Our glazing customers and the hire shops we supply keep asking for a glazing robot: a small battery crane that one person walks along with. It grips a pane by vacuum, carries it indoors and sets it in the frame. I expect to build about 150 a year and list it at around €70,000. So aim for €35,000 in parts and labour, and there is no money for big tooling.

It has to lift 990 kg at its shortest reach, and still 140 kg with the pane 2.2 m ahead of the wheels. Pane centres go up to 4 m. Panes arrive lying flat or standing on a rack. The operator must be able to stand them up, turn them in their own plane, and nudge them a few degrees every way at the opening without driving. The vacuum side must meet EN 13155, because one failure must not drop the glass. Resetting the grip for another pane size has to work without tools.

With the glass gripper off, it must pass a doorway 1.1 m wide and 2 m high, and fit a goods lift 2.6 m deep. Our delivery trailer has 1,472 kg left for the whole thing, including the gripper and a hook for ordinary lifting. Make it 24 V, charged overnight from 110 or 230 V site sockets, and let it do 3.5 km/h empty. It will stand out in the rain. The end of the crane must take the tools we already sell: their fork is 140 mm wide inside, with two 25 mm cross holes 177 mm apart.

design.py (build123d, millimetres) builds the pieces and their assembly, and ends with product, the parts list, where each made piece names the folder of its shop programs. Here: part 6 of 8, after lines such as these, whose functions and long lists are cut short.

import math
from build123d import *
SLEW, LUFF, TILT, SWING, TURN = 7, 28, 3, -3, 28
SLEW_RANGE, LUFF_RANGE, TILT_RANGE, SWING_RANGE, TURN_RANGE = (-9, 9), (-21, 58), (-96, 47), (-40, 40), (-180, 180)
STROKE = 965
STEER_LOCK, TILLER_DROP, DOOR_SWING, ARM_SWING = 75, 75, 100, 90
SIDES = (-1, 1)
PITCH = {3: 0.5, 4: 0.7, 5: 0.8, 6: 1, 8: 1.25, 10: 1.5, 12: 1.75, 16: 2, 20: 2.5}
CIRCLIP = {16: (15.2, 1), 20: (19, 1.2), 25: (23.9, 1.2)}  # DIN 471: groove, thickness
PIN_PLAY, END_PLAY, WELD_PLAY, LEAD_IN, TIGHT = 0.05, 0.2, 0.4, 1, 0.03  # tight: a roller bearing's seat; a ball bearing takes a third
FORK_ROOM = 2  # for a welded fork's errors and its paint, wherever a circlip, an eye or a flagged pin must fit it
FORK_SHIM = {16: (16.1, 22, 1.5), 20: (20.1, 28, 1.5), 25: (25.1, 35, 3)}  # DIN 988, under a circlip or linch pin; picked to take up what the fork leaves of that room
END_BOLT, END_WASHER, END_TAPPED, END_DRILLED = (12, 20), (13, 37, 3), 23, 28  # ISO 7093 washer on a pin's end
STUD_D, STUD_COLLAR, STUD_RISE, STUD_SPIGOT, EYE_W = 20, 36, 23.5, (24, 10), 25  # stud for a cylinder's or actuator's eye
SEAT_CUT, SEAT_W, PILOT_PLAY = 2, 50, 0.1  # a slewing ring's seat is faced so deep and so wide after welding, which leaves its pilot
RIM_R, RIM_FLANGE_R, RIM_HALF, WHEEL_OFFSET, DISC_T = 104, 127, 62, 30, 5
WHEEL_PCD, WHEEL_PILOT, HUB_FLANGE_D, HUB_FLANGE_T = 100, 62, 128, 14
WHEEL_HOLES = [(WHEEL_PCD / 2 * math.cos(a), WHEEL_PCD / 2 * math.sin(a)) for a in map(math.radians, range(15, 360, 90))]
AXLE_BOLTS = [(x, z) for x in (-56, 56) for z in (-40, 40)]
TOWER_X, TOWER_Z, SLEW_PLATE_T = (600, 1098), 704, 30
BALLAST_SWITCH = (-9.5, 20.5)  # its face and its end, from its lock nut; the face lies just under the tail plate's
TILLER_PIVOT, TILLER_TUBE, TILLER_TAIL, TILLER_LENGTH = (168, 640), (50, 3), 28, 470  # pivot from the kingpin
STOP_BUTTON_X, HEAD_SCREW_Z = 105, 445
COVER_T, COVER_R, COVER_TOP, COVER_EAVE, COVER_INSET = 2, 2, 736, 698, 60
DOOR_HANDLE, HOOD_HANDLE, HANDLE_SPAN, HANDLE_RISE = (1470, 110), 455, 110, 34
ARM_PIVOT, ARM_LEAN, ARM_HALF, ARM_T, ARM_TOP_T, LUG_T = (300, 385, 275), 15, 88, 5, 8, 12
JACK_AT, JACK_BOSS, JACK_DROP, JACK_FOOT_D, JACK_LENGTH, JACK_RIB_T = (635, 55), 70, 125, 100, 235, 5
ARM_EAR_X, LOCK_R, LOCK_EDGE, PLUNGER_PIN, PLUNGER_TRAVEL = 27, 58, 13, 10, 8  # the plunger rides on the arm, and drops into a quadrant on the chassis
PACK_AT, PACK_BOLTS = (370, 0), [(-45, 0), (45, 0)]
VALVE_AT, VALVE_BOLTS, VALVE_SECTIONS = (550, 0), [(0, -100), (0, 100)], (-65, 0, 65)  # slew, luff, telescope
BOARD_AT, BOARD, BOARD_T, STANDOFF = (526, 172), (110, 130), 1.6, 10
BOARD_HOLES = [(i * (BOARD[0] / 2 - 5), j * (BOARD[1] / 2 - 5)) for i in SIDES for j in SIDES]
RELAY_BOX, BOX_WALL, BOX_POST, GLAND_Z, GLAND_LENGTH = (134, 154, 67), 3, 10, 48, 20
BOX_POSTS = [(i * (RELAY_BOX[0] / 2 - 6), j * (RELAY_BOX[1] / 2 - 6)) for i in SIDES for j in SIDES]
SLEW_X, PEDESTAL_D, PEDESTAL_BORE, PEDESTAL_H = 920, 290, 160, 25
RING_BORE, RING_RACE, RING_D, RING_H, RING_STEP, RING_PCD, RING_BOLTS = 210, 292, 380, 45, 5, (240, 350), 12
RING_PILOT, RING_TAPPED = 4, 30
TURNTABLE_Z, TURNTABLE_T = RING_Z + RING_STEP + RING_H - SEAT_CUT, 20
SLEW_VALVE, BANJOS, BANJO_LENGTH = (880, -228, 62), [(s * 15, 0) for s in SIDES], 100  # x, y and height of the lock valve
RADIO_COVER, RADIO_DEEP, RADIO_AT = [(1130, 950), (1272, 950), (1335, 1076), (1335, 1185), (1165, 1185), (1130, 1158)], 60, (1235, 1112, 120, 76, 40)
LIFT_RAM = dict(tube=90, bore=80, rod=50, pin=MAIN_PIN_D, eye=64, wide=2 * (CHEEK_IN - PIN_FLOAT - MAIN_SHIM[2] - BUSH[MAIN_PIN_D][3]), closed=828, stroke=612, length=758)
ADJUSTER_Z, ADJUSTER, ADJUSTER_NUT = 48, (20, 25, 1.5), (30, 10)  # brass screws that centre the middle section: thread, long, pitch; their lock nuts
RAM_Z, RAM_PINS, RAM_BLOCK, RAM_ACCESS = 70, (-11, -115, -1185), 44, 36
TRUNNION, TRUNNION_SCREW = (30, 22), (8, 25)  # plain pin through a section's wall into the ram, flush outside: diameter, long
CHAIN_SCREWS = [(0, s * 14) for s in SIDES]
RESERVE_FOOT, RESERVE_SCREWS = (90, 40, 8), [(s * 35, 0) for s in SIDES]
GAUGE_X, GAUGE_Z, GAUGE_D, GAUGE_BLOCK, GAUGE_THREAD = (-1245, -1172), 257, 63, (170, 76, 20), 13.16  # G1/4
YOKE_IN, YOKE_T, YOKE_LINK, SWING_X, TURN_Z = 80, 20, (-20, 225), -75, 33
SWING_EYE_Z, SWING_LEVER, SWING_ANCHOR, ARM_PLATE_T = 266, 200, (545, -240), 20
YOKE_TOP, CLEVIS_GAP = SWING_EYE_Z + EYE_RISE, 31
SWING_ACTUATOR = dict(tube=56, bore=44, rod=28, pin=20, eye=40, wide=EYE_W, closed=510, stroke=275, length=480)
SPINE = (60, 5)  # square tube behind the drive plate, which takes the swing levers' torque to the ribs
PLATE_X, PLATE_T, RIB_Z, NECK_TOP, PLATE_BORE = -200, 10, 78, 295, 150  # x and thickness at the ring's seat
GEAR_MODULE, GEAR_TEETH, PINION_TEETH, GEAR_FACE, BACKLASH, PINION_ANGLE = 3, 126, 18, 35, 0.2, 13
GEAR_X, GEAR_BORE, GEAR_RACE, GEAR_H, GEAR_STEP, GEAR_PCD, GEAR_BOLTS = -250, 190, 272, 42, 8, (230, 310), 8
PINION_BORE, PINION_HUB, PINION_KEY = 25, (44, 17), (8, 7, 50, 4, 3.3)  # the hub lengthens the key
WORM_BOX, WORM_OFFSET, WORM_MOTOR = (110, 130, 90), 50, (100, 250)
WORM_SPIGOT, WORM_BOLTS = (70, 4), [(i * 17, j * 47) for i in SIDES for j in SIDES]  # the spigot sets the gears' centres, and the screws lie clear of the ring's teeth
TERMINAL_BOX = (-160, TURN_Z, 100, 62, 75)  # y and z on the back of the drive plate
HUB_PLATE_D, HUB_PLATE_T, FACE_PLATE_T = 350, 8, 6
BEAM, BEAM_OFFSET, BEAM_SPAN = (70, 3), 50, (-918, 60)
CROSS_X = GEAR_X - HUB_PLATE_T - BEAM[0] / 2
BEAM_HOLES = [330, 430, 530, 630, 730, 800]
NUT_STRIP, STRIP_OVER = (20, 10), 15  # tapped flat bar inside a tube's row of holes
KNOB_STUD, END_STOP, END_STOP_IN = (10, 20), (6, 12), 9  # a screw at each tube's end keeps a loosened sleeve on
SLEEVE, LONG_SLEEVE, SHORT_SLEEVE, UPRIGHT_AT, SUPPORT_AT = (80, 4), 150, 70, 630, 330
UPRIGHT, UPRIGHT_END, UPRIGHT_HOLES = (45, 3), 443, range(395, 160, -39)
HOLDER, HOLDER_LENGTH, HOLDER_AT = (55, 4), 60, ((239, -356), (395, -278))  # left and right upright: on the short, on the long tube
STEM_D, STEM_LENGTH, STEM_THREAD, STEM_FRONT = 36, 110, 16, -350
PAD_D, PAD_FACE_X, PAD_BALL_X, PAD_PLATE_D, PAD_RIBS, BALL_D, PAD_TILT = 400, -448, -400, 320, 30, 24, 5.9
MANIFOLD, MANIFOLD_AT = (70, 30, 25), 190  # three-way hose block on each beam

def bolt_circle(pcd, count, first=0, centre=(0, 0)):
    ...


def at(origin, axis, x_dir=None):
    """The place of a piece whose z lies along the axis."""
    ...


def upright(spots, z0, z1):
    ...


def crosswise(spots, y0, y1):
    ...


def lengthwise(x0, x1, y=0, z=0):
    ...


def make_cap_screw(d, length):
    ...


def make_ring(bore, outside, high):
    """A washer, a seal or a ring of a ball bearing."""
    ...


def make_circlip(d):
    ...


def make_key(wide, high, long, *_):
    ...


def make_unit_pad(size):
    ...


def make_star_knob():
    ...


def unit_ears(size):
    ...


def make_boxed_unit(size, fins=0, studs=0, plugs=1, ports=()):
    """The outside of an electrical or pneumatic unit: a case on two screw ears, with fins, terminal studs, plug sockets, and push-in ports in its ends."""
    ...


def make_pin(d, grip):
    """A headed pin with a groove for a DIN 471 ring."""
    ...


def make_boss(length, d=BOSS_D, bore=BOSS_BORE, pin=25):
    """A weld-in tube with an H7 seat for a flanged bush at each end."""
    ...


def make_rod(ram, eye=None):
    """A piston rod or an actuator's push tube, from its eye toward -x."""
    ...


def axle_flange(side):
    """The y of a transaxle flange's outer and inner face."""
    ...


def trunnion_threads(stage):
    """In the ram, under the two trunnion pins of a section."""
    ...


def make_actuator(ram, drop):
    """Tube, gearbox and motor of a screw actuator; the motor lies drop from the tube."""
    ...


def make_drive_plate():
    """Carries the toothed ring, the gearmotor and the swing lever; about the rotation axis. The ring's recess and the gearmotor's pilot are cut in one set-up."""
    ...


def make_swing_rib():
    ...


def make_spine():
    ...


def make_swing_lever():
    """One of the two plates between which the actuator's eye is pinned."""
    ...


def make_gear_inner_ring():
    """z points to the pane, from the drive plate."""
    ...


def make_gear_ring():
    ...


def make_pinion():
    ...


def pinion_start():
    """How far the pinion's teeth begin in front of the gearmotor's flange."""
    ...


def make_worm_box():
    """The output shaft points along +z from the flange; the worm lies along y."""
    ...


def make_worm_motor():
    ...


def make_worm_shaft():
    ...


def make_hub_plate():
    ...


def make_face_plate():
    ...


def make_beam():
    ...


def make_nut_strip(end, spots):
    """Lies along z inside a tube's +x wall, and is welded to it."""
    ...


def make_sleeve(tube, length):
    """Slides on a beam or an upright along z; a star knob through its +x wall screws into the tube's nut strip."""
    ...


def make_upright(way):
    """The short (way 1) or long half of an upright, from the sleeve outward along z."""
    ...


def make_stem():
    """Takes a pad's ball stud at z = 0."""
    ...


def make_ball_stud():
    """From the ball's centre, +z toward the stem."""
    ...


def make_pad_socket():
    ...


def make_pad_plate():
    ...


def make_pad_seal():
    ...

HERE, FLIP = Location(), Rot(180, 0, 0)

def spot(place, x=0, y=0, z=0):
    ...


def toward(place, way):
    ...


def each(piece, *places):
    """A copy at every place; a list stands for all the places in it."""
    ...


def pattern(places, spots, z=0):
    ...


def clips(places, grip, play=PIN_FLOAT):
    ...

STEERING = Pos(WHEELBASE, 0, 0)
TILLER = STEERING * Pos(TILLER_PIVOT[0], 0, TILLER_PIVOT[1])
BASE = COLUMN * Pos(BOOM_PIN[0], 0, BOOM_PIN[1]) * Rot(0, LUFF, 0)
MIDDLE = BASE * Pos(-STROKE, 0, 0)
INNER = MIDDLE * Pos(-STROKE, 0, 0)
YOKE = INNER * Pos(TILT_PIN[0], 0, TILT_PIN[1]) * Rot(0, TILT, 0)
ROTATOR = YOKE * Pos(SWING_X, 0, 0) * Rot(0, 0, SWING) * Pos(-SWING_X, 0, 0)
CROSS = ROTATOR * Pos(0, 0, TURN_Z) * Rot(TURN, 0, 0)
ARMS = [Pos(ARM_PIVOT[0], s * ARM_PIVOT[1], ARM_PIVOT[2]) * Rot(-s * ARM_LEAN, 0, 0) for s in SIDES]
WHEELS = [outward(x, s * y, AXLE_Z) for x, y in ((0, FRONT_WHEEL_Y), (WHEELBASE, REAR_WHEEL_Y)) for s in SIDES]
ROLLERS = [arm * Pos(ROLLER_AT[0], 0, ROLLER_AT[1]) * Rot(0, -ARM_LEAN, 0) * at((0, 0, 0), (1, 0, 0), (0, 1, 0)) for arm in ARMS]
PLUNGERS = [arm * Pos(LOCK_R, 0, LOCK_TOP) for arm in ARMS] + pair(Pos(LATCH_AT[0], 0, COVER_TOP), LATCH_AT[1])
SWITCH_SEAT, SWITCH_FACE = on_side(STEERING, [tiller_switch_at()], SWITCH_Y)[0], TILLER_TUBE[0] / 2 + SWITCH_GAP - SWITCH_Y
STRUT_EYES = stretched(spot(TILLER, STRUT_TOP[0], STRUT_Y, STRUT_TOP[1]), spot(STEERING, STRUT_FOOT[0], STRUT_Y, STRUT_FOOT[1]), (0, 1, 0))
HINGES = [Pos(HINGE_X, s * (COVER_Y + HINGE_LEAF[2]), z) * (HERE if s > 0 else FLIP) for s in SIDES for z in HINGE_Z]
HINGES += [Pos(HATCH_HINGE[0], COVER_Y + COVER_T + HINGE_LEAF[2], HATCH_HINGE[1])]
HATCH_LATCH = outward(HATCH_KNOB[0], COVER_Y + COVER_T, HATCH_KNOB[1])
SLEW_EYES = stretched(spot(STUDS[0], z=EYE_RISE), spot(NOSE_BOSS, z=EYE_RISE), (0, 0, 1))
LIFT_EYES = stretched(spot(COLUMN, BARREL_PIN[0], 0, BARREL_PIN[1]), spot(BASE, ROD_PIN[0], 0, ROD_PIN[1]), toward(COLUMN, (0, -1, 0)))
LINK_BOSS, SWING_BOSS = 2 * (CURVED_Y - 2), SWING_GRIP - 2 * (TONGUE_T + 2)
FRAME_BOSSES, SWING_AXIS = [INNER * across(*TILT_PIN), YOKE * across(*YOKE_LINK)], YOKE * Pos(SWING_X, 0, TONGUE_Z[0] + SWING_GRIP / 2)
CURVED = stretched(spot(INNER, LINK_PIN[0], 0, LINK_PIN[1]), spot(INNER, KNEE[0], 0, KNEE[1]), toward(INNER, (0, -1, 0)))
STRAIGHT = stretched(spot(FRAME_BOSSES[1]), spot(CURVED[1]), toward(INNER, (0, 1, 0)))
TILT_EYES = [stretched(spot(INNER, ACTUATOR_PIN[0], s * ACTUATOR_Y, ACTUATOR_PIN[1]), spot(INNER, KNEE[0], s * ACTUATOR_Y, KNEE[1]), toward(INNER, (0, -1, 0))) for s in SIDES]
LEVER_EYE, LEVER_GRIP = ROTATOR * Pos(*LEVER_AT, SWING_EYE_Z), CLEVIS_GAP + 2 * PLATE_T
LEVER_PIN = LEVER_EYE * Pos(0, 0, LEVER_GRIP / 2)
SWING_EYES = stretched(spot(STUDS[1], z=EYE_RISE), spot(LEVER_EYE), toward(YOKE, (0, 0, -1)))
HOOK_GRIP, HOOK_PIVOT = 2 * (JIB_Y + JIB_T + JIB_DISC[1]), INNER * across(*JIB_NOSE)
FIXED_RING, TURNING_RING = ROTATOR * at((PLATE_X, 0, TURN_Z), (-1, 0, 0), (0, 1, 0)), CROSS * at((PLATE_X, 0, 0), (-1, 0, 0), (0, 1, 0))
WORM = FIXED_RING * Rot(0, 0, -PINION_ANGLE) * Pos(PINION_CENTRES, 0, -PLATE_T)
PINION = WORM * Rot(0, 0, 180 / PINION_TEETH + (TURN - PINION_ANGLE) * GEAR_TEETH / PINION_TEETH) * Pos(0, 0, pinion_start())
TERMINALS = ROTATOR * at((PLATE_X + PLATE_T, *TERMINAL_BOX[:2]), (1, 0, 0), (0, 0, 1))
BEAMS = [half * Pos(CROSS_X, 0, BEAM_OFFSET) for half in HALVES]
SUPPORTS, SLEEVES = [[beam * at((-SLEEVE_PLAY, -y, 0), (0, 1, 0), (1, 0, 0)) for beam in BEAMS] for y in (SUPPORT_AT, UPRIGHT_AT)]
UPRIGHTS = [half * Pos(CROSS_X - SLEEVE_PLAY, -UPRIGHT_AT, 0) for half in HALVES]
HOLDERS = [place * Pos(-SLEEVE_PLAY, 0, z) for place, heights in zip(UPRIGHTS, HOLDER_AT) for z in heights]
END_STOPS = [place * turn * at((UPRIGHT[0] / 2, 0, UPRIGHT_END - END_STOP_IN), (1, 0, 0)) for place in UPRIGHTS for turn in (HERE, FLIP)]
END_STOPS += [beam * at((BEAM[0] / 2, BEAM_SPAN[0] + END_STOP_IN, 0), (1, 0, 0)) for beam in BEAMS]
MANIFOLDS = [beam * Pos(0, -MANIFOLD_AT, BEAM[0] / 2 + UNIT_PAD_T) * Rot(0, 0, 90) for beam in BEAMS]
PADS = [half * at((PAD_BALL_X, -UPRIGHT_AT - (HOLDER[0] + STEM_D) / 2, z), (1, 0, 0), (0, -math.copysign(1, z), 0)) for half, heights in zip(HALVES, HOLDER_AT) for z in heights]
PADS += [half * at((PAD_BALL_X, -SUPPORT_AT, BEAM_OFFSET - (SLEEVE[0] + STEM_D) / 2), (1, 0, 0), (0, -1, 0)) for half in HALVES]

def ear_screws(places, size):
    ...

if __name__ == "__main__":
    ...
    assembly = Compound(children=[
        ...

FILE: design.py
        SWING_EYES[0] * make_actuator(SWING_ACTUATOR, 62),  # Swing actuator-1
        SWING_EYES[1] * make_rod(SWING_ACTUATOR, (SWING_ACTUATOR["eye"], CLEVIS_GAP - 1, STUD_D)),  # Swing tube-1
        # ---- Rotator
        ROTATOR * Pos(PLATE_X, 0, TURN_Z) * make_drive_plate(),  # Drive plate-1
        *each(make_swing_rib(), [ROTATOR * Pos(0, 0, TURN_Z + s * RIB_Z) for s in SIDES]),  # Swing rib
        SWING_AXIS * make_boss(SWING_BOSS),  # Swing boss-1
        ROTATOR * Pos(PLATE_X + PLATE_T + SPINE[0] / 2, 0, 0) * make_spine(),  # Spine-1
        *each(make_swing_lever(), [ROTATOR * Pos(0, 0, SWING_EYE_Z + s * (CLEVIS_GAP + PLATE_T) / 2) for s in SIDES]),  # Swing lever
        LEVER_PIN * make_pin(STUD_D, LEVER_GRIP),  # Lever pin-1
        *each(make_circlip(STUD_D), clips([LEVER_PIN], LEVER_GRIP, FORK_ROOM)),  # Lever circlip
        *each(make_ring(*FORK_SHIM[STUD_D]), clips([LEVER_PIN], LEVER_GRIP, 0)),  # Lever shim
        FIXED_RING * make_gear_inner_ring(),  # Gear inner ring-1
        TURNING_RING * make_gear_ring(),  # Gear ring-1
        *each(make_cap_screw(10, 30), pattern(FIXED_RING * FLIP, bolt_circle(GEAR_PCD[0], GEAR_BOLTS, 22.5), PLATE_T)),  # Gear screw
        WORM * make_worm_box(),  # Worm box-1

        WORM * at((WORM_OFFSET, WORM_BOX[1] / 2 + 8, -WORM_BOX[2] / 2 - 6), (0, 1, 0)) * make_worm_motor(),  # Worm motor-1
        PINION * Pos(0, 0, -pinion_start()) * make_worm_shaft(),  # Worm shaft-1
        *each(make_cap_screw(8, 25), pattern(WORM, WORM_BOLTS, PLATE_T + SEAT_CUT)),  # Worm screw
        PINION * Pos(PINION_BORE / 2 - PINION_KEY[3], 0, (GEAR_FACE - PINION_HUB[1]) / 2) * make_key(*PINION_KEY),  # Pinion key-1
        PINION * make_pinion(),  # Pinion-1
        *each(make_circlip(PINION_BORE), clips([PINION * FLIP], GEAR_FACE, END_PLAY)),  # Pinion circlip
        TERMINALS * make_boxed_unit(TERMINAL_BOX[2:], fins=6),  # Rotator driver-1
        *each(make_cap_screw(5, 12), ear_screws(TERMINALS, TERMINAL_BOX[2:])),  # Driver screw
        # ---- Pad cross
        CROSS * Pos(GEAR_X, 0, 0) * make_hub_plate(),  # Hub plate-1
        *each(make_cap_screw(10, 25), pattern(TURNING_RING, bolt_circle(GEAR_PCD[1], GEAR_BOLTS), GEAR_STEP + GEAR_H + HUB_PLATE_T)),  # Hub screw
        *each(make_beam(), BEAMS),  # Beam
        CROSS * Pos(CROSS_X - BEAM[0] / 2, 0, 0) * make_face_plate(),  # Face plate-1
        *each(make_nut_strip(-BEAM_SPAN[0], BEAM_HOLES), [beam * at((BEAM[0] / 2 - BEAM[1], 0, 0), (0, -1, 0), (1, 0, 0)) for beam in BEAMS]),  # Beam strip
        *each(make_unit_pad(MANIFOLD), MANIFOLDS),  # Manifold pad
        *each(make_boxed_unit(MANIFOLD, studs=4, plugs=0), MANIFOLDS),  # Manifold
        *each(make_cap_screw(5, 10), ear_screws(MANIFOLDS, MANIFOLD)),  # Manifold screw
        *each(make_sleeve(SLEEVE, SHORT_SLEEVE), SUPPORTS),  # Short sleeve
        *each(make_sleeve(SLEEVE, LONG_SLEEVE), SLEEVES),  # Long sleeve
        *each(make_upright(1), UPRIGHTS),  # Short upright
        *each(make_upright(-1), [place * FLIP for place in UPRIGHTS]),  # Long upright
        *each(make_nut_strip(UPRIGHT_END, UPRIGHT_HOLES), [place * turn * Pos(UPRIGHT[0] / 2 - UPRIGHT[1], 0, 0) for turn in (HERE, FLIP) for place in UPRIGHTS]),  # Upright strip
        *each(make_sleeve(HOLDER, HOLDER_LENGTH), HOLDERS),  # Holder
        *each(make_star_knob(), [place * at((tube[0] / 2, 0, 0), (1, 0, 0)) for places, tube in ((HOLDERS, HOLDER), (SUPPORTS + SLEEVES, SLEEVE)) for place in places]),  # Star knob
        *each(make_cap_screw(*END_STOP), END_STOPS),  # End stop
        *each(make_stem(), [pad * Pos(0, 0, STEM_FRONT - PAD_BALL_X) for pad in PADS]),  # Stem
        *each(make_ball_stud(), PADS),  # Ball stud
        *each(make_pad_socket(), PADS),  # Pad socket
        *each(make_pad_plate(), PADS),  # Pad plate
        *each(make_pad_seal(), PADS),  # Pad seal
    ])

    # ==================================================================== parts list
    S355, S235, DC01, SHAFT, NYLON = "structural steel S355", "mild steel S235", "steel DC01", "alloy steel 42CrMo4", "PA6"
    ORANGE, GREY, BLACK, ZINC, GOLD = "#f2500f paint", "#3c3f41 paint", "#161719 paint", "zinc steel", "#b9b184 paint"
    MADE = {
        (S355, GREY): "Belly, 2 Rail, Front plate, Cross wall, 2 Wing, Bulkhead, Slew plate, Pedestal, 2 Deck rib, Tail plate, Rear deck, Kingpin housing, 2 Arm lug, 2 Lock lug",
        (S235, GREY): "Left skirt, Right skirt, Mudguard, Sill, Gutter, 2 Ledge, 2 Battery guide, Battery floor, 2 Battery wall, Left rear beam, Right rear beam, Door post, Ballast bracket, 2 Hood peg, 15 Tail ballast, 5 Hood ballast",
        (S355, BLACK): "Kingpin, Carrier top, Stop pin, 2 Carrier cheek, 2 Rear hub, Tiller hub, 2 Foot cheek, Foot plate, Switch bracket, Tiller tube, Strut lug, 2 Arm boss, 4 Arm side, 2 Arm top, "
                       "2 Lock bracket, 4 Roller fork, 2 Jack boss, Turntable, Nose boss, 2 Frame side, Frame floor, Tank shelf, Frame roof, Frame nose, Hoop, 2 Frame boss, Link boss, 2 Straight link, 2 Jib cheek, 2 Jib web, "
                       "Jib back, Jib belly, 2 Jib tube, 2 Jib disc, 2 Yoke side, 2 Tongue, Swing arm, Guard",
        (SHAFT, BLACK): "2 Stud, Rear axle",
        (S355, ORANGE): "Column base, 2 Column cheek, 2 Doubler, 2 Pin pad, 2 Top doubler, 2 Front flange, 2 Rear flange, Back plate, Left base shell, Right base shell, Left middle shell, "
                        "Right middle shell, Left inner shell, Right inner shell, Left base tail, Right base tail, Left middle tail, Right middle tail, Left inner tail, Right inner tail, "
                        "2 Keel strap, Sensor pad, Collar, Left band, Right band, Heel plate, 2 Heel ear, Heel boss, 2 Rod lug, Lug tie, Lifting pad, Lifting lug, 2 Tray bracket, Nose plate, 2 Tip plate, Carrier arm",
        (DC01, ORANGE): "Hood top, Left hood cheek, Right hood cheek, Left panel, Right panel, Slew cover, Hatch, Hinge shim, Left door, Right door, Radio cover",
        (S235, ORANGE): "2 Latch pad, 2 Hood lug",
        (DC01, GREY): "Oval cover",
        (S355, ZINC): "2 Curved link, Tilt flag, 2 Actuator flag, Hook sleeve, Drive plate, 2 Swing rib, Swing boss, Spine, 2 Swing lever, Hub plate, Face plate, 2 Beam, 2 Beam strip, 2 Manifold pad, 2 Short sleeve, "
                      "2 Long sleeve, 2 Short upright, 2 Long upright, 4 Upright strip, 4 Holder, 6 Stem",
        (S235, ZINC): "Ballast rod, 3 Battery clamp, Frame tie, Shelf, Tower bracket, Carrier tube, Jib tray, Gauge block, 6 Spacer",
        (DC01, ZINC): "Chain tray, 2 Axle shim, 4 Keel shim, 6 Wear shim",
        (SHAFT, ZINC): "Tiller pin, 2 Roller pin, 2 Arm pin, 2 Main pin, Rod pin, Ram pin, 3 Tool pin, 2 Jib pin, Stow pin, Tilt pin, Actuator pin, Link pin, Knee pin, Yoke pin, Swing pin, Lever pin, "
                       "Slew pin, 4 Trunnion pin",
        ("steel C45", "blackened steel"): "Pinion",
        (NYLON, "white plastic"): "4 Roller, 4 Keel pad, 6 Wear pad, 4 Shoe, 4 Puck",
        ("FR4", "green plastic"): "Relay board",
    }
    STANDARD = {
        "ISO4017 M6x10": "Cam bolt, Earth bolt", "ISO4017 M10x20": "4 Belly bolt", "ISO4017 M12x20": "16 Wheel bolt, 10 End bolt, 2 Main bolt", "ISO4017 M12x25": "8 Axle bolt, 2 Tie bolt",
        "ISO4017 M10x25": "8 Battery bolt", "ISO4017 M10x30": "2 Stack screw", "ISO4017 M12x140": "2 Ballast bolt", "ISO4017 M16x30": "4 Column bolt", "ISO4017 M16x120": "Hook bolt",
        "ISO4762 M3x6": "4 Board screw", "ISO4762 M4x12": "4 Lid screw", "ISO4762 M5x10": "16 Unit screw, 12 Floor screw, 4 Manifold screw, 2 Sensor screw",
        "ISO4762 M5x12": "12 Rail screw, 2 Tower screw, 10 Lamp screw, 2 Driver screw", "ISO4762 M6x12": "4 Shelf screw, 4 Tank screw, 6 End stop", "ISO4762 M6x30": "2 Gauge screw",
        "ISO4762 M8x10": "2 Carrier bolt", "ISO4762 M8x25": "4 Worm screw, 4 Trunnion screw", "ISO4762 M8x35": "Harness screw", "ISO4762 M8x45": "4 Valve screw",
        "ISO4762 M10x25": "8 Hub screw", "ISO4762 M10x30": "8 Gear screw", "ISO4762 M12x35": "8 Turntable screw", "ISO4762 M12x50": "4 Through screw", "ISO4762 M12x80": "12 Ring screw",
        "ISO7380 M5x8": "Oval screw, 4 Chain screw", "ISO7380 M5x10": "6 Panel screw, 2 Radio screw, 12 Pad screw", "ISO7380 M5x12": "10 Post screw, 10 Leaf screw", "CLINCH M5": "26 Clinch nut",
        "ISO7380 M6x10": "2 Bracket screw, 2 Tray screw, 4 Jib screw", "ISO7380 M6x12": "4 Top screw, 6 Handle screw, 2 Cover screw, 3 Flag screw", "ISO7380 M8x20": "2 Tiller screw, 6 Clamp bolt",
        "ISO4026 M5x8": "12 Shoe screw", "ISO4026 M5x10": "16 Keel screw", "ISO4032 M10": "2 Stack nut", "ISO4032 M20": "2 Jack nut", "ISO7040 M16": "Hook nut", "ISO7040 M20": "Kingpin nut",
        "ISO7089 M16": "2 Hook washer", "ISO7089 M20": "Kingpin washer", "BEARING 6205": "4 Inner race, 4 Outer race",
    }  # Bolts of wheels, axle, column and both slewing rings are class 10.9, and torqued. Every other screw that is not turned by hand goes in with medium thread lock

    def tapped(d, spans, pitch=None, male=False):
        return [{"male": male, "d": d, "pitch": pitch or PITCH[d], "from": list(a), "to": list(b)} for a, b in spans]

    def threaded(d, z0, z1, pitch=None):
        return tapped(d, upright([(0, 0)], z0, z1), pitch, male=True)

    def circlip(d):
        return f"shaft circlip DIN 471 {d} x {CIRCLIP[d][1]}, groove {CIRCLIP[d][0]} x {CIRCLIP[d][1] + 0.1:.1f}"

    STEEL, ALLOY, CASE, CHROME, RUBBER = ("steel", BLACK), ("aluminium", "aluminium"), ("ABS", "black plastic"), ("steel", "chrome"), ("rubber", "black rubber")
    PLATED, BRIGHT, CLIP, SPONGE = ("steel", ZINC), ("steel", "steel"), ("spring steel", "blackened steel"), ("foam", "black rubber")
    # What is sold under one name: each of its parts with count, grams, material, finish and threads
    BOUGHT = {
        "transaxle with differential 60:1, AC motor 24 V 2.2 kW with speed sensor, spring-applied brake": [
            ("Transaxle", 26000, STEEL, tapped(12, [span for s in SIDES for span in crosswise(AXLE_BOLTS, *axle_flange(s))])),
            ("Traction motor", 14000, ALLOY), ("Motor brake", 3500, STEEL), ("2 Drive hub", 4800, PLATED, tapped(12, upright(WHEEL_HOLES, WHEEL_OFFSET, WHEEL_OFFSET - HUB_FLANGE_T)))],
        "industrial wheel 18x7-8, foam-filled, steel rim 4 x 100": [("4 Tyre", 16500, RUBBER), ("4 Rim", 5200, STEEL)],
        "taper roller bearing 32008, 40 x 68 x 19": [("2 Bearing cup", 89, BRIGHT), ("2 Bearing cone", 181, BRIGHT)],
        "radial shaft seal 52 x 68 x 8, NBR": [("2 Kingpin seal", 22, RUBBER)],
        "round-ended key 8 x 7 x 40, DIN 6885": [("Kingpin key", 17, BRIGHT)],
        "round-ended key 8 x 7 x 50, DIN 6885": [("Pinion key", 21, BRIGHT)],
        "barbed push-in cable bush 24 x 30 x 8, EPDM": [("4 Cable bush", 4, RUBBER)],
        "edge trim, EPDM, cut to length": [("2 Rail trim", 5, RUBBER), ("Wall trim", 20, RUBBER), ("Shelf trim", 9, RUBBER), ("Column trim", 7, RUBBER)],
        "self-adhesive sponge pad 180 x 250 x 6, closed-cell EPDM": [("10 Cell packing", 35, SPONGE)],
        "sponge tube 20 x 32, closed-cell EPDM, cut to length": [("3 Clamp sleeve", 25, SPONGE)],
        "triple cable clamp 66 x 30 x 26 for 6, 10 and 14 mm, PP": [("Harness clamp", 38, ("PP", "black plastic"))],
        "barbed push-in hub cap 52, NBR": [("2 Hub cap", 12, RUBBER)],
        "weld-on lashing ring 1 t": [("4 Lashing eye", 320, ("steel", GREY))],
        circlip(16): [("Tiller circlip", 0.8, CLIP)],
        circlip(20): [("2 Roller circlip, 2 Stud circlip, Lever circlip", 1.3, CLIP)],
        circlip(25): [("2 Hub circlip, Pinion circlip", 1.9, CLIP)],
        "shim ring DIN 988 16 x 22 x 1.5": [("Tiller shim", 2, BRIGHT)],
        "shim ring DIN 988 20 x 28 x 1.5": [("2 Roller shim, Lever shim", 3.5, BRIGHT)],
        "shim rings DIN 988 25 x 35, a pack of 3 mm": [("6 Tool shim", 11, BRIGHT)],
        "shim ring DIN 988 35 x 45 x 2": [("6 Main shim", 10, BRIGHT)],
        "large washer DIN 440 R 13.5 x 44 x 4": [("2 Main washer", 43, PLATED)],
        "large washer ISO7093 M5, 15 x 1.2": [("6 Panel washer", 1.5, PLATED)],
        "R-clip 4 mm, for 16 to 20 mm pin, DIN11024, zinc-plated": [("Slew clip", 18, ("spring steel", ZINC))],
        "bolt M12 x 20 with a folding loop handle 85 x 45": [("3 Handle bolt", 130, PLATED, threaded(END_BOLT[0], 0, -END_BOLT[1]))],
        "eye bolt M6 x 12, eye 8": [("Wire eye", 10, PLATED, threaded(6, 0, -12))],
        "brass socket set screw M20 x 1.5 x 25, flat point": [("2 Adjuster", 55, ("brass", "brass"), threaded(ADJUSTER[0], 0, -ADJUSTER[1], ADJUSTER[2]))],
        "thin nut M20 x 1.5, ISO 8675": [("2 Adjuster nut", 36, ("steel", GOLD), tapped(ADJUSTER[0], upright([(0, 0)], 0, ADJUSTER_NUT[1]), ADJUSTER[2]))],
        "end bracket with sealed plug, of a ready-wired energy chain 24 x 36, bend radius 55, 1.2 m": [("2 Chain end", 70, ("PA6", "black plastic"), tapped(5, upright(CHAIN_SCREWS, 0, 8)))],
        "large washer ISO7093 M12, 37 x 3": [("11 End washer", 22, PLATED)],
        "linch pin 6 x 36 with spring ring": [("6 Linch pin", 13, PLATED), ("6 Linch ring", 5, ("spring steel", ZINC))],
        "flanged composite bush 25 x 28 x 16.5, flange 35": [("4 Arm bush, 8 Head bush", 19, BRIGHT)],
        "wrapped composite bush 30 x 34 x 10": [("2 Knee bush", 16, BRIGHT)],
        "flanged composite bush 30 x 34 x 26, flange 42": [("2 Rod bush", 46, BRIGHT)],
        "flanged composite bush 35 x 39 x 26, flange 47": [("4 Main bush", 54, BRIGHT)],
        "compact emergency stop switch for a 22 mm hole, mushroom 40, two NC contacts": [("Stop button", 35, CASE, threaded(22, 0, -20, 1)), ("Stop mushroom", 15, ("ABS", "red plastic"))],
        "quarter-turn latch with wing knob for a 22 mm hole": [("Latch body", 25, ("zinc", BLACK), threaded(22, 0, -14, 1)), ("Latch knob", 30, ("zinc", BLACK), tapped(6, upright([(0, 0)], -17, -4)))],
        "cranked cam 44 for a quarter-turn latch": [("Latch cam", 25, PLATED)],
        "ring nut M22 x 1": [("2 Ring nut", 3, CASE, tapped(22, upright([(0, 0)], 0, 6), 1))],
        "gas strut 8/18 x 80, 245 between its eyes, 450 N": [("Strut tube", 110, STEEL), ("Strut rod", 50, CHROME)],
        "shoulder screw 8 x 12, M6, ISO 7379, 12.9": [("2 Strut screw", 11, ("steel", "blackened steel"), threaded(6, 0, -10))],
        "tiller control head 24 V CAN, with butterfly throttle and belly button": [
            ("Tiller head", 1500, ("PA6", "#34363a plastic"), tapped(8, [span for s in SIDES for span in crosswise([(0, HEAD_SCREW_Z - TILLER_LENGTH)], s * 21.9, s * 2)])),
            ("2 Butterfly", 35, ("PA6", "#f58a1f plastic")), ("Belly button", 60, ("PA6", "#b3222a plastic"))],
        "levelling foot 100, M20 x 190 spindle": [("2 Jack foot", 1350, PLATED, threaded(20, JACK_LENGTH, 45))],
        "index plunger M16 x 1.5, pin 10, stroke 8, with spring": [("4 Plunger body", 20, PLATED, threaded(16, 0, -LUG_T, 1.5)), ("4 Plunger pin", 35, ("steel", "black plastic"))],
        "screw-on hinge 50 x 46 with a stop at 100 degrees": [("5 Fixed leaf", 45, ("zinc", BLACK)), ("5 Moving leaf", 45, ("zinc", BLACK))],
        "bridge handle 110, M6": [("3 Handle", 45, ("PA6", "black plastic"), tapped(6, upright([(s * HANDLE_SPAN / 2, 0) for s in SIDES], 0, 14)))],
        "star knob 50 with steel hub and M10x20 stud 8.8, DIN 6336": [("8 Star knob", 62, ("PA6-GF30", "black plastic"), threaded(KNOB_STUD[0], 0, -KNOB_STUD[1]))],
        "valve-regulated lead-acid gel traction cell 2 V 310 Ah, 198 x 101 x 365": [("12 Battery cell", 19000, ("PP", "#d9d9d2 plastic"))],
        "hydraulic power pack 24 V 2 kW, gear pump 10 l/min, 21 MPa, 8 l tank with return filter, with oil": [
            ("Pump block", 6500, ALLOY, tapped(10, upright(PACK_BOLTS, 0, 22))), ("Pump motor", 11000, STEEL), ("Oil tank", 8000, ("HDPE", "white plastic"))],
        "proportional valve bank, 3 sections, 24 V 1.3 A coils": [("Valve bank", 14000, STEEL, tapped(10, upright(VALVE_BOLTS, 0, 22)))],
        "double counterbalance valve 25 MPa with pressure transducer and hand lowering knob": [("2 Holding valve", 850, PLATED)],
        "double pilot-operated check valve with reliefs at 18 MPa": [("Slew valve", 520, PLATED)],
        "bulkhead banjo bolt M16 x 1.5 x 100 with bonded seals": [("2 Banjo bolt", 135, PLATED, threaded(16, -SLEW_VALVE[2] + 2, -BANJO_LENGTH, 1.5))],
        "AC traction controller 24 V 250 A, CAN": [("Traction controller", 1700, CASE)],
        "DC pump controller 24 V 200 A, CAN": [("Pump controller", 1200, CASE)],
        "safety controller 24 V with load limiter, CAN, 8 valve outputs with a supply of their own": [("Safety controller", 900, CASE)],
        "sealed contactor 24 V 250 A": [("Main contactor", 480, CASE)],
        "strip fuse 250 A in its holder": [("Main fuse", 130, CASE)],
        "sealed fuse box 24 V with fuses 40 A, 15 A and 10 A": [("Fuse box", 220, CASE)],
        "strip fuse 40 A in its sealed holder": [("Charge fuse", 60, CASE)],
        "two-pole battery connector 24 V 320 A, EN 1175": [("Battery socket", 260, CASE), ("Battery plug", 280, CASE)],
        "two-axis safety inclinometer 24 V, 10 degrees, IP67": [("Level sensor", 70, CASE)],
        "mains inlet 110/230 V 16 A with earth and a 10 A fuse, IP44": [("Mains inlet", 120, ("PA6", "#1d3fb0 plastic"))],
        "ring terminal M6 with toothed washer": [("Earth lug", 2, ("brass", "brass"))],
        "charger for gel cells 110/230 V to 24 V 30 A, with output fuse, thermal cut-out and drive-inhibit contact": [("Charger", 2800, ALLOY)],
        "battery isolator switch 24 V 250 A": [("Isolator", 350, ("ABS", "red plastic"))],
        "enclosure 134 x 154 x 70, IP66, with six M16 cable glands and board posts": [
            ("Relay box", 330, ("PC", "#c9cbc8 plastic"), tapped(4, upright(BOX_POSTS, RELAY_BOX[2], RELAY_BOX[2] - 14)) + tapped(3, upright(BOARD_HOLES, STANDOFF, BOX_WALL)))],
        "lid 134 x 154 with its gasket, for an IP66 enclosure": [("Relay lid", 80, ("PC", "#c9cbc8 plastic"))],
        "male-female hexagon standoff M6 x 60 + 8": [("2 Radio standoff", 40, PLATED, threaded(6, 0, -8) + tapped(6, upright([(0, 0)], RADIO_DEEP, RADIO_DEEP - 14.4)))],
        "inductive proximity switch M12, 24 V": [("Centre switch", 45, PLATED, threaded(12, 0, -SLEW_PLATE_T - 10, 1))],
        "short inductive safety switch M12 x 30, 24 V, range 4, IP67": [("Tiller switch", 20, PLATED, threaded(12, 0, SWITCH_FACE, 1))],
        "flush inductive safety switch M12 x 30, 24 V, range 4, IP67": [("2 Ballast switch", 20, PLATED, threaded(12, 0, BALLAST_SWITCH[0], 1))],
        "signal tower 70, 24 V LED, with buzzer": [("Tower base", 160, CASE, tapped(5, upright([(0, s * 18) for s in SIDES], -14, -2))), ("Green tier", 60, ("PC", "#1d3a2a plastic")),
                                                   ("Red tier", 60, ("PC", "#9c1420 plastic")), ("Tower cap", 20, CASE)],
        "radio control receiver 24 V, CAN, two stop relays": [("Radio", 380, CASE, tapped(5, upright(unit_ears(RADIO_AT[2:]), 0, 8)))],
        "radio handset with its own cells, two joysticks, stop button and load display": [("Handset", 520, ("PA6", "#34363a plastic")), ("Handset stop", 15, ("ABS", "red plastic"))],
        "wall pocket for the handset": [("Handset pocket", 110, CASE)],
        "draw-wire length sensor 4 m with inclinometer, 24 V, CAN": [("Boom sensor", 600, CASE)],  # 1.3 m of wire is out with the boom closed, 3.3 m at full reach
        "sealed four-point ball slewing ring 210 x 380 x 50": [
            ("Slew inner ring", 10500, STEEL, tapped(12, upright(bolt_circle(RING_PCD[0], RING_BOLTS), 0, RING_TAPPED))),
            ("Slew outer ring", 15800, STEEL, tapped(12, upright(bolt_circle(RING_PCD[1], RING_BOLTS, 15), RING_STEP + RING_H, RING_STEP + RING_H - 28)))],
        "sealed slewing ring 190 x 384 x 50 with external teeth, module 3, 126 teeth": [
            ("Gear inner ring", 9200, PLATED, tapped(10, upright(bolt_circle(GEAR_PCD[0], GEAR_BOLTS, 22.5), 0, 24))),
            ("Gear ring", 16500, ("steel", GOLD), tapped(10, upright(bolt_circle(GEAR_PCD[1], GEAR_BOLTS), GEAR_STEP + GEAR_H, GEAR_STEP + GEAR_H - 24)))],
        "double-acting hydraulic cylinder 40/25, stroke 75, 277 between its spherical eyes, 21 MPa": [("Slew barrel", 2034, STEEL), ("Slew rod", 1279, CHROME)],
        "hydraulic cylinder 80/50 x 612, eye ends for 35 and 30 mm pins, 25 MPa": [
            ("Lift barrel", 13500, STEEL, tapped(8, upright([(x, 0) for x in (165, 215)], LIFT_RAM["tube"] / 2 + 8, LIFT_RAM["tube"] / 2 - 4))), ("Lift gland", 700, ("steel", "#2fa8a6 paint")), ("Lift rod", 13000, CHROME)],
        "two-stage double-acting hydraulic cylinder 70/50 with sequence valve, 2 x 965, 21 MPa": [
            ("Ram rod", 6000, CHROME, tapped(8, upright([(RAM_PINS[0], s * 25) for s in SIDES], 32, 18))),
            ("Ram stage", 9000, CHROME, tapped(TRUNNION_SCREW[0], trunnion_threads(1))), ("Ram barrel", 11500, STEEL, tapped(TRUNNION_SCREW[0], trunnion_threads(2)))],
        "ball screw actuator with brake 24 V 13 A, 20 kN, 8 mm/s, stroke 495, end switches and Hall sensor, IP65": [("2 Tilt actuator", 7000, ("aluminium", BLACK)), ("2 Tilt tube", 2600, CHROME)],
        "ball screw actuator with brake 24 V 11 A, 20 kN, 7 mm/s, stroke 275, end switches and Hall sensor, IP65": [("Swing actuator", 4600, ("aluminium", BLACK)), ("Swing tube", 1400, CHROME)],
        "self-locking worm gear motor 24 V 200 W, 8 rpm, 120 N m, with encoder": [
            ("Worm box", 3400, ("aluminium", BLACK), tapped(8, upright(WORM_BOLTS, 0, -16))), ("Worm motor", 4200, STEEL), ("Worm shaft", 1100, BRIGHT)],
        "DC motor driver 24 V 15 A, CAN, IP67": [("Rotator driver", 520, ALLOY)],
        "I/O controller 24 V, CAN, three 15 A motor bridges with a supply of their own, IP67": [("Head controller", 240, ("ABS", "white plastic"))],
        "twin two-stage diaphragm vacuum pump 24 V 5 A, 2 x 30 l/min, to -97 kPa": [("Vacuum pump", 2600, ALLOY)],
        "low-vacuum and power-failure alarm 24 V with its own NiMH cells, 95 dB sounder and two lamp outputs, IP65": [("Vacuum alarm", 190, CASE)],
        "latching solenoid vacuum valve 24 V with blow-off, vacuum sensor and a dry alarm contact": [("2 Vacuum valve", 260, CASE)],
        "vacuum line filter G1/4 with water trap": [("2 Vacuum filter", 60, CASE)],
        "vacuum reserve tank 3 l, 100 x 420, with check valve and foot": [("2 Reserve tank", 1100, ("aluminium", BLACK), tapped(6, upright(RESERVE_SCREWS, 0, RESERVE_FOOT[2])))],
        "push-in swivel elbow G1/4 for a 4 mm hose": [("2 Gauge elbow", 18, ("brass", "nickel"), threaded(GAUGE_THREAD, 0, -7, 1.337))],
        "vacuum manifold G1/4, 1 in, 3 out": [("2 Manifold", 110, ("brass", "brass"))],
        "vacuum gauge 63 with a G1/4 port at the back": [("2 Gauge", 120, PLATED, threaded(GAUGE_THREAD, 0, -11, 1.337)), ("2 Gauge dial", 5, ("aluminium", "white paint"))],
        "LED marker lamp 24 V, green": [("2 Green lamp", 25, ("PC", "#1f7a35 plastic"))],
        "LED marker lamp 24 V, red": [("2 Red lamp", 25, ("PC", "#ff1f1f plastic"))],
        "swivel hook 1 t with an eye 56 wide for a 25 mm pin": [("Hook", 1400, PLATED)],
        "vacuum pad 400 with ball joint, M16 stud and G1/4 port": [
            ("6 Ball stud", 190, PLATED, threaded(STEM_THREAD, STEM_FRONT - PAD_BALL_X, STEM_FRONT - PAD_BALL_X + 28)), ("6 Pad socket", 150, ("aluminium", "#a8262b paint")),
            ("6 Pad plate", 1800, ALLOY), ("6 Pad seal", 2650, RUBBER)],
    }
    COUNT, pieces = {}, {}

    def enter(names, **words):
        for entry in names.split(", "):
            count, name = entry.split(" ", 1) if entry[0].isdigit() else (1, entry)
            COUNT[name], pieces[name] = int(count), words if "bought" in words else {"folder": name.lower().replace(" ", "_"), **words}

    for (material, finish), names in MADE.items():
        enter(names, material=material, finish=finish)
    pieces["Jack boss"]["threads"] = tapped(20, upright([(0, 0)], -JACK_BOSS / 2, JACK_BOSS / 2))
    for name, spots, end in (("Beam strip", BEAM_HOLES, -BEAM_SPAN[0]), ("Upright strip", UPRIGHT_HOLES, UPRIGHT_END)):
        pieces[name]["threads"] = tapped(KNOB_STUD[0], [span for z in spots for span in lengthwise(0, -NUT_STRIP[1], z=z)]) + tapped(END_STOP[0], lengthwise(0, -NUT_STRIP[1], z=end - END_STOP_IN))
    for name, names in STANDARD.items():
        enter(names, bought=name)
    for name, parts in BOUGHT.items():
        for names, grams, (material, finish), *threads in parts:
            enter(names, bought=name, grams=grams, material=material, finish=finish, **dict(zip(["threads"], threads)), **({"flexible": True} if material == "spring steel" else {}))

    def every(names):
        """'Rail, Wing-2, Stud-3..4': all copies of a piece, one, or a run of them."""
        copies = []
        for entry in names.split(", ") if isinstance(names, str) else names:
            name, _, run = entry.partition("-")
            first, last = (run.split("..") * 2)[:2] if run else (1, COUNT[name])
            copies += [f"{name}-{k}" for k in range(int(first), int(last) + 1)]
        return copies

    def share(k, of, names):
        """The k-th of so many equal shares of those copies."""
        return [copy for entry in (names.split(", ") if isinstance(names, str) else names) for copies in [every(entry)] for copy in copies[k * len(copies) // of:(k + 1) * len(copies) // of]]

    def joined(how, first, others):
        """Each of the first copies with its share of the others."""
        copies = every(first)
        return [[copy, other, how] for k, copy in enumerate(copies) for other in share(k, len(copies), others)]

    NAMED_SIDES = list(enumerate(("left", "right")))
    X, Y, Z = (1, 0, 0), (0, 1, 0), (0, 0, 1)
    FRONT, BACK, LEFT, RIGHT, BELOW, ABOVE = (-1, 0, 0), X, (0, -1, 0), Y, (0, 0, -1), Z

    # ==================================================================== links and what holds them together
    bodies = {
        "chassis": ["Belly-1"],
        "steering": every("Kingpin, Bearing cone, Kingpin key, Kingpin washer, Kingpin nut, Carrier top, Stop pin, Carrier cheek, Rear axle, Inner race, Hub circlip, Tiller hub, Foot cheek, Foot plate, "
                          "Switch bracket, Tiller switch, Stop button, Stop mushroom, Ring nut-1, Tiller pin, Tiller shim, Tiller circlip, Strut screw-2"),
        "tiller": every("Tiller tube, Strut lug, Strut screw-1, Tiller head, Butterfly, Belly button, Tiller screw"),
        "strut tube": ["Strut tube-1"], "strut rod": ["Strut rod-1"],
        "hood": every("Hood top, Left hood cheek, Right hood cheek, Hood lug, Handle-3, Handle screw-5..6"),
        "hatch": every("Hatch, Clinch nut-19..20, Moving leaf-5, Leaf screw-9..10, Latch body, Ring nut-2"), "hatch latch": every("Latch knob, Latch cam, Cam bolt"),
        "slew barrel": ["Slew barrel-1"], "slew rod": ["Slew rod-1"],
        "column": every("Slew outer ring, Turntable, Nose boss, Slew pin, Slew clip, Turntable screw, Through screw, Column bolt, Column base, Column cheek, Doubler, Pin pad, Top doubler, Front flange, Rear flange, "
                        "Back plate, Column trim, Main pin, Main shim, Main washer, Main bolt, Tower bracket, Bracket screw, Tower base, Green tier, Red tier, Tower cap, Tower screw, Radio standoff, Radio cover, Cover screw, Radio, Radio screw"),
        "lift barrel": every("Lift barrel, Lift gland, Main bush-3..4, Holding valve-1, Valve screw-1..2"), "lift rod": every("Lift rod, Rod bush"),
        "base section": every("Left base shell, Right base shell, Left base tail, Right base tail, Keel strap, Collar, Heel plate, Heel ear, Heel boss, Main bush-1..2, Rod lug, Lug tie, Rod pin, Actuator flag-2, Flag screw-3, End washer-4..5, End bolt-4..5, "
                              "Lifting pad, Lifting lug, Keel shim-1..2, Wear shim-1..3, Keel pad-1..2, Wear pad-1..3, Keel screw-1..8, Pad screw-1..6, Adjuster, Adjuster nut, "
                              "Sensor pad, Ram rod, Ram pin, Holding valve-2, Valve screw-3..4, Boom sensor, Sensor screw, Tray bracket, Chain tray, Tray screw, Chain end-1, Chain screw-1..2"),
        "middle section": every("Left middle shell, Right middle shell, Left middle tail, Right middle tail, Left band, Right band, Keel shim-3..4, Wear shim-4..6, Keel pad-3..4, Wear pad-4..6, Keel screw-9..16, Pad screw-7..12, "
                                "Shoe-1..2, Shoe screw-1..6, Puck-1..2, Ram stage, Trunnion pin-1..2, Trunnion screw-1..2"),
        "inner section": every("Left inner shell, Right inner shell, Left inner tail, Right inner tail, Shoe-3..4, Shoe screw-7..12, Puck-3..4, Trunnion pin-3..4, Chain end-2, Chain screw-3..4, Wire eye, Frame tie, Tie bolt, "
                               "Spacer-1..4, Ram barrel, Trunnion screw-3..4, Nose plate, Tip plate, Carrier arm, Carrier tube, Carrier bolt, Frame side, Frame floor, "
                               "Frame roof, Frame nose, Hoop, Frame boss-1, Link boss, Head bush-1..2, Head bush-5..6, Tool pin, Jib pin, Handle bolt-2..3, Stow pin, Tool shim, Linch pin, Linch ring, Vacuum pump, Vacuum alarm, Vacuum valve, Vacuum filter, "
                               "Tank shelf, Reserve tank, Tank screw, Floor screw, Head controller, Green lamp, Red lamp, Lamp screw, Gauge block, Gauge screw, Gauge, Gauge dial, Gauge elbow, Actuator pin, Actuator flag-1, Flag screw-2, "
                               "Jib tray, Jib screw, Jib cheek, Jib web, Jib back, Jib belly, Jib tube, Jib disc, Hook sleeve, Hook washer, Hook bolt, Hook nut"),
        "hook": ["Hook-1"],
        "curved links": every("Curved link, Link pin, Knee pin, Spacer-5..6, End washer-6..8, End bolt-6..8"),
        "straight links": every("Straight link, Frame boss-2, Head bush-3..4, Knee bush"),
        "yoke": every("Yoke side, Tongue, Swing arm, Guard, Stud-2, Stud circlip-2, Tilt pin, Tilt flag, Flag screw-1, Yoke pin, Swing pin, End washer-9..10, End bolt-9..10"),
        "swing actuator": ["Swing actuator-1"], "swing tube": ["Swing tube-1"],
        "rotator": every("Drive plate, Swing rib, Swing boss, Head bush-7..8, Spine, Swing lever, Lever pin, Lever shim, Lever circlip, Gear inner ring, Gear screw, Worm box, Worm motor, Worm screw, Rotator driver, Driver screw"),
        "pinion": every("Worm shaft, Pinion key, Pinion, Pinion circlip"),
        "cross": every("Gear ring, Hub plate, Hub screw, Cable bush-3, Beam, Beam strip, Face plate, Manifold pad, Manifold, Manifold screw, Short sleeve, Long sleeve, "
                       "Short upright, Long upright, Upright strip, Holder, Star knob, End stop, Stem, Ball stud"),
        **{f"pad {k + 1}": share(k, 6, "Pad socket, Pad plate, Pad seal") for k in range(6)},
        **{f"roller {k + 1}": share(k, 4, "Roller") for k in range(4)},
    }
    for k, side in NAMED_SIDES:
        bodies |= {
            f"{side} front wheel": share(k, 2, "Drive hub, Tyre-1..2, Rim-1..2, Wheel bolt-1..8"),
            f"{side} rear wheel": share(k, 2, "Rear hub, Outer race, Hub cap, Tyre-3..4, Rim-3..4, Wheel bolt-9..16"),
            f"{side} arm": share(k, 2, "Arm boss, Arm bush, Arm side, Arm top, Lock bracket, Plunger body-1..2, Roller fork, Roller pin, Roller shim, Roller circlip, Jack boss, Jack foot, Jack nut"),
            f"{side} arm lock": share(k, 2, "Plunger pin-1..2"),
            f"{side} door": [f"{side.title()} door-1", *share(k, 2, "Latch pad, Plunger body-3..4, Moving leaf-1..4, Leaf screw-1..8, Clinch nut-9..16, Handle-1..2, Handle screw-1..4")],
            f"{side} door latch": share(k, 2, "Plunger pin-3..4"),
            f"{side} actuator": share(k, 2, "Tilt actuator"), f"{side} tube": share(k, 2, "Tilt tube"),
        }
    SECTION_NAMES = ("base", "middle", "inner")
    WELDS = [
        ("Belly", "Rail, Cross wall, Bulkhead, Left skirt, Right skirt, Battery guide"), ("Rail", "Wing, Ledge, Lashing eye-1..2"), ("Front plate", "Rail"), ("Cross wall", "Rail"),
        ("Mudguard", "Rail, Wing, Cross wall, Sill, Hood peg"), ("Wing-1", "Left skirt"), ("Wing-2", "Right skirt"), ("Wing", "Arm lug, Lock lug"), ("Slew plate", "Rail, Gutter, Pedestal, Stud-1"),
        ("Left skirt", "Lock lug-1"), ("Right skirt", "Lock lug-2"), ("Battery floor", "Battery wall"), ("Battery wall-1", "Battery wall-2"),
        ("Bulkhead", "Rail, Left skirt, Right skirt, Deck rib, Rear deck, Left rear beam, Right rear beam"), ("Rear deck", "Left rear beam, Right rear beam, Deck rib, Tail plate, Kingpin housing, Door post"),
        ("Tail plate", "Left rear beam, Right rear beam, Deck rib"), ("Kingpin housing", "Deck rib"), ("Door post", "Ballast bracket"), ("Left rear beam", "Lashing eye-3"), ("Right rear beam", "Lashing eye-4"),
        ("Carrier top", "Kingpin, Carrier cheek, Stop pin"), ("Rear axle", "Carrier cheek"), ("Tiller hub", "Foot cheek"), ("Foot plate", "Foot cheek"), ("Foot cheek-2", "Switch bracket"), ("Tiller tube", "Strut lug"),
        ("Arm top", "Arm boss, Arm side, Lock bracket"), ("Arm boss", "Arm side"), ("Jack boss", "Arm side"), ("Arm side-1", "Roller fork-1..2"), ("Arm side-2", "Roller fork-1..2"),
        ("Arm side-3", "Roller fork-3..4"), ("Arm side-4", "Roller fork-3..4"),
        ("Hood top", "Left hood cheek, Right hood cheek"), ("Left hood cheek", "Hood lug-1"), ("Right hood cheek", "Hood lug-2"), ("Left panel", "Slew cover"), ("Left door", "Latch pad-1"), ("Right door", "Latch pad-2"),
        ("Turntable", "Nose boss"), ("Column base", "Column cheek, Front flange"), ("Column cheek", "Doubler, Top doubler, Front flange, Rear flange"), ("Doubler", "Pin pad"), ("Back plate", "Column cheek"),
        *[(f"Left {section} {part}", f"Right {section} {part}") for section in SECTION_NAMES for part in ("shell", "tail")],

        *[(f"{side} {section} shell", f"{side} {section} tail") for section in SECTION_NAMES for side in ("Left", "Right")],
        ("Left base shell", "Collar, Keel strap-1, Lifting pad"), ("Right base shell", "Collar, Keel strap-2, Lifting pad, Tray bracket"), ("Right base tail", "Sensor pad"), ("Lifting pad", "Lifting lug"),
        ("Left middle shell", "Left band"), ("Right middle shell", "Right band"), ("Left band", "Right band"),
        ("Heel plate", "Left base tail, Right base tail, Heel ear"), ("Heel boss", "Heel ear"), ("Keel strap", "Rod lug"), ("Lug tie", "Rod lug, Keel strap"),
        ("Nose plate", "Left inner shell, Right inner shell, Tip plate, Carrier arm"),
        *[(side, "Frame floor, Frame roof, Frame nose, Hoop, Frame boss-1, Link boss") for side in every("Frame side")], ("Frame side-2", "Tank shelf"), ("Frame boss-2", "Straight link"),
        ("Tilt pin", "Tilt flag"), ("Actuator pin", "Actuator flag-1"), ("Rod pin", "Actuator flag-2"), *[(web, "Jib back, Jib belly, Jib tube") for web in every("Jib web")], ("Jib web", "Jib disc"),
        *[(side, "Tongue") for side in every("Yoke side")], ("Swing arm", "Yoke side, Guard, Stud-2"),
        ("Drive plate", "Swing rib, Swing lever, Spine"), ("Swing boss", "Swing rib"), ("Spine", "Swing rib, Swing lever"),
        ("Beam", "Beam strip, Manifold pad"), ("Short upright", "Upright strip-1..2"), ("Long upright", "Upright strip-3..4"),
        ("Hub plate", "Beam"), ("Face plate", "Beam"), ("Long sleeve", "Short upright, Long upright"), ("Holder", "Stem-1..4"), ("Short sleeve", "Stem-5..6"),
    ]
    PRESS_FITS = [
        ("Kingpin housing", "Bearing cup, Kingpin seal"), ("Rear hub", "Outer race, Hub cap"), ("Arm boss", "Arm bush"),
        ("Heel boss", "Main bush-1..2"), ("Lift barrel", "Main bush-3..4"), ("Lift rod", "Rod bush"), ("Frame boss", "Head bush-1..4"), ("Link boss", "Head bush-5..6"), ("Swing boss", "Head bush-7..8"),
        ("Straight link", "Knee bush"), ("Left middle tail", "Puck-1"), ("Right middle tail", "Puck-2"), ("Left inner tail", "Puck-3"), ("Right inner tail", "Puck-4"),
        ("Left panel", "Clinch nut-1..4"), ("Right panel", "Clinch nut-5..8, Clinch nut-17..18"), ("Left door", "Clinch nut-9..12"), ("Right door", "Clinch nut-13..16"), ("Hatch", "Clinch nut-19..20"),
        ("Left skirt", "Clinch nut-21..23"), ("Right skirt", "Clinch nut-24..26"),
        ("Bulkhead", "Cable bush-1"), ("Rear deck", "Cable bush-2"), ("Hub plate", "Cable bush-3"), ("Deck rib-2", "Cable bush-4"),
        ("Rail", "Rail trim"), ("Cross wall", "Wall trim"), ("Shelf", "Shelf trim"), ("Back plate", "Column trim"),
    ]
    THREAD_LOCKED = [(f"{side} {section}", share(2 * n + k, 4, screws)) for screws, sections in (("Keel screw", ("base shell", "middle shell")), ("Shoe screw", ("middle tail", "inner tail")))
                     for n, section in enumerate(sections) for k, side in enumerate(("Left", "Right"))]
    joins = [join for how, listed in (("weld", WELDS), ("press", PRESS_FITS), ("glue", THREAD_LOCKED + [("Battery wall", "Cell packing")])) for first, others in listed for join in joined(how, first, others)]
    joins += joined("rests", "Handset", "Handset pocket")

    # ==================================================================== joints
    def joint(name, kind, on, moves, place, axis, span=None, zero=0, **words):
        return {"name": name, "type": kind, "on": on, "moves": moves, "at": spot(place), "axis": toward(place, axis), **({"range": [end - zero for end in span]} if span else {}), **words}

    def ram_joints(on, case, rod, eyes):
        return [joint(case + " pivot", "hinge", on, case, eyes[0], Y), joint(rod + " stroke", "slide", case, rod, eyes[0], X)]

    def loop(first, second, place):
        return {"between": [first, second], "at": spot(place), "axis": toward(place, Y)}

    def stop(name, value, first, second):
        return {"joint": name, "at": value, "between": [first, second]}

    joints = [
        joint("steering", "hinge", "chassis", "steering", STEERING, Z, (-STEER_LOCK, STEER_LOCK), holds_by="hand"),
        joint("tiller", "hinge", "steering", "tiller", TILLER, Y, (0, TILLER_DROP), holds_by="hand"),
        *ram_joints("tiller", "strut tube", "strut rod", STRUT_EYES),
        joint("hood", "slide", "chassis", "hood", Pos(HOOD_HANDLE, 0, COVER_TOP), Z, (0, 100), comes_out=True),
        joint("hatch", "hinge", "chassis", "hatch", HINGES[4], Z, (0, DOOR_SWING), after={"hatch latch": 90}, holds_by=["Latch cam-1", "Right panel-1"]),
        joint("hatch latch", "hinge", "hatch", "hatch latch", HATCH_LATCH, Z, (0, 90), holds_by="hand"),
        joint("slew", "hinge", "chassis", "column", Pos(SLEW_X, 0, TURNTABLE_Z), Z, SLEW_RANGE, SLEW),
        *ram_joints("chassis", "slew barrel", "slew rod", SLEW_EYES),
        joint("luff", "hinge", "column", "base section", BASE, Y, LUFF_RANGE, LUFF),
        *ram_joints("column", "lift barrel", "lift rod", LIFT_EYES),
        joint("telescope 1", "slide", "base section", "middle section", MIDDLE * Pos(0, 0, RAM_Z), FRONT, (0, STROKE), STROKE),
        joint("telescope 2", "slide", "middle section", "inner section", INNER * Pos(0, 0, RAM_Z), FRONT, (0, STROKE), STROKE),
        joint("tilt", "hinge", "inner section", "yoke", YOKE, Y, TILT_RANGE, TILT),
        joint("curved links", "hinge", "inner section", "curved links", CURVED[0], Y),
        joint("straight links", "hinge", "yoke", "straight links", STRAIGHT[0], Y),
        joint("swing", "hinge", "yoke", "rotator", SWING_AXIS, Z, SWING_RANGE, SWING),
        *ram_joints("yoke", "swing actuator", "swing tube", SWING_EYES),
        joint("rotation", "hinge", "rotator", "cross", TURNING_RING, BELOW, TURN_RANGE, TURN),
        joint("pinion", "hinge", "rotator", "pinion", PINION, BELOW),
        joint("hook", "hinge", "inner section", "hook", HOOK_PIVOT, Z, slack=True),
        *[joint(f"pad {k + 1}", "ball", "cross", f"pad {k + 1}", pad, Z, (-PAD_TILT, PAD_TILT), holds_by="load") for k, pad in enumerate(PADS)],  # only its hose keeps a pad from spinning
    ]
    loops = [loop("strut rod", "steering", STRUT_EYES[1]), loop("slew rod", "column", SLEW_EYES[1]), loop("lift rod", "base section", LIFT_EYES[1]),
             loop("straight links", "curved links", CURVED[1]), loop("swing tube", "rotator", SWING_EYES[1])]
    stops = [stop("steering", -STEER_LOCK, "Stop pin-1", "Deck rib-1"), stop("steering", STEER_LOCK, "Stop pin-1", "Deck rib-2"),
             stop("hatch", DOOR_SWING, "Moving leaf-5", "Fixed leaf-5"), *[stop("hatch latch", end, "Latch knob-1", "Latch body-1") for end in (0, 90)],
             *[stop("tiller", end, "Tiller tube-1", "Foot plate-1") for end in (0, TILLER_DROP)],
             *[stop(name, end, *parts) for name, parts in (("telescope 1", ("Ram stage-1", "Ram rod-1")), ("telescope 2", ("Ram barrel-1", "Ram stage-1"))) for end in (-STROKE, 0)]]
    for k, side in NAMED_SIDES:
        s, lock, latch = SIDES[k], every("Plunger pin")[k], every("Plunger pin")[k + 2]
        joints += [
            joint(f"{side} front wheel", "hinge", "chassis", f"{side} front wheel", WHEELS[k], (0, 0, s)),
            joint(f"{side} rear wheel", "hinge", "steering", f"{side} rear wheel", WHEELS[k + 2], (0, 0, s)),
            joint(f"{side} arm lock", "slide", f"{side} arm", f"{side} arm lock", PLUNGERS[k], Z, (0, PLUNGER_TRAVEL), holds_by="hand"),
            joint(f"{side} arm", "hinge", "chassis", f"{side} arm", ARMS[k], (0, 0, s), (0, ARM_SWING), after={f"{side} arm lock": PLUNGER_TRAVEL}, holds_by=[lock, f"Lock lug-{k + 1}"]),
            *[joint(f"roller {2 * k + n}", "hinge", f"{side} arm", f"roller {2 * k + n}", ROLLERS[k], Z) for n in (1, 2)],
            joint(f"{side} door", "hinge", "chassis", f"{side} door", HINGES[2 * k], Z, (0, DOOR_SWING), after={f"{side} door latch": PLUNGER_TRAVEL}, holds_by=[latch, "Door post-1"]),
            joint(f"{side} door latch", "slide", f"{side} door", f"{side} door latch", PLUNGERS[k + 2], Z, (0, PLUNGER_TRAVEL), holds_by="hand"),
            *ram_joints("inner section", f"{side} actuator", f"{side} tube", TILT_EYES[k]),
        ]
        loops += [loop(f"{side} tube", "curved links", TILT_EYES[k][1])]
        stops += [stop(f"{side} arm", ARM_SWING, f"Arm top-{k + 1}", f"Wing-{k + 1}"), stop(f"{side} door", DOOR_SWING, f"Moving leaf-{2 * k + 1}", f"Fixed leaf-{2 * k + 1}")]
        stops += [stop(name, end, pin, pin.replace("pin", "body")) for name, pin in ((f"{side} arm lock", lock), (f"{side} door latch", latch)) for end in (0, PLUNGER_TRAVEL)]

    def drive(name, fixed, moving, rated, peak, speed):
        return {"joint": name, "by": [fixed, moving], "rated": rated, "peak": peak, "speed": speed, "brake": True}

    drives = [
        *[drive(f"{side} front wheel", "Transaxle-1", f"Drive hub-{k + 1}", 190, 500, 279) for k, side in NAMED_SIDES],  # 2.2 kW through 60:1 and the differential
        drive("slew", "Slew barrel-1", "Slew rod-1", 2700, 3000, 2.6),  # 13.8 kN on the rod side at the lock valve's 18 MPa, 220 or more from the axis
        drive("luff", "Lift barrel-1", "Lift rod-1", 49000, 58000, 1.9),  # 106 kN at the pump's 21 MPa, 126 kN held at 25 MPa, 465 from the pin with the boom level
        # Fully out with the rated load, a stage's pads and shoes bear 77 kN: 26 kN to push it out at 58 degrees and 15 kN to draw it in level, at a friction of 0.2
        drive("telescope 1", "Ram rod-1", "Ram stage-1", 37000, 41000, 40),  # 50 bore at the pump's 21 MPa; it pulls with 24 kN
        drive("telescope 2", "Ram stage-1", "Ram barrel-1", 37000, 41000, 40),  # 70 bore, which the sequence valve holds to 11 MPa; it pulls with 21 kN at 21 MPa
        # Both actuators, 40 kN, on a lever of 155 to 250 wherever the pane can stand upright. Toward -96 the lever falls to 70: the load limiter reads the tilt
        # from the actuators' Hall sensors, and stops it at -70 unless the load is light enough to be lifted back
        drive("tilt", "Tilt actuator-1", "Tilt tube-1", 6200, 7000, 2.3),
        drive("swing", "Swing actuator-1", "Swing tube-1", 3000, 3300, 2),  # 20 kN on the 200 lever, of which 153 is left at the worse end
        drive("rotation", "Worm box-1", "Worm shaft-1", 750, 1200, 7),  # 120 N m through 7:1
    ]
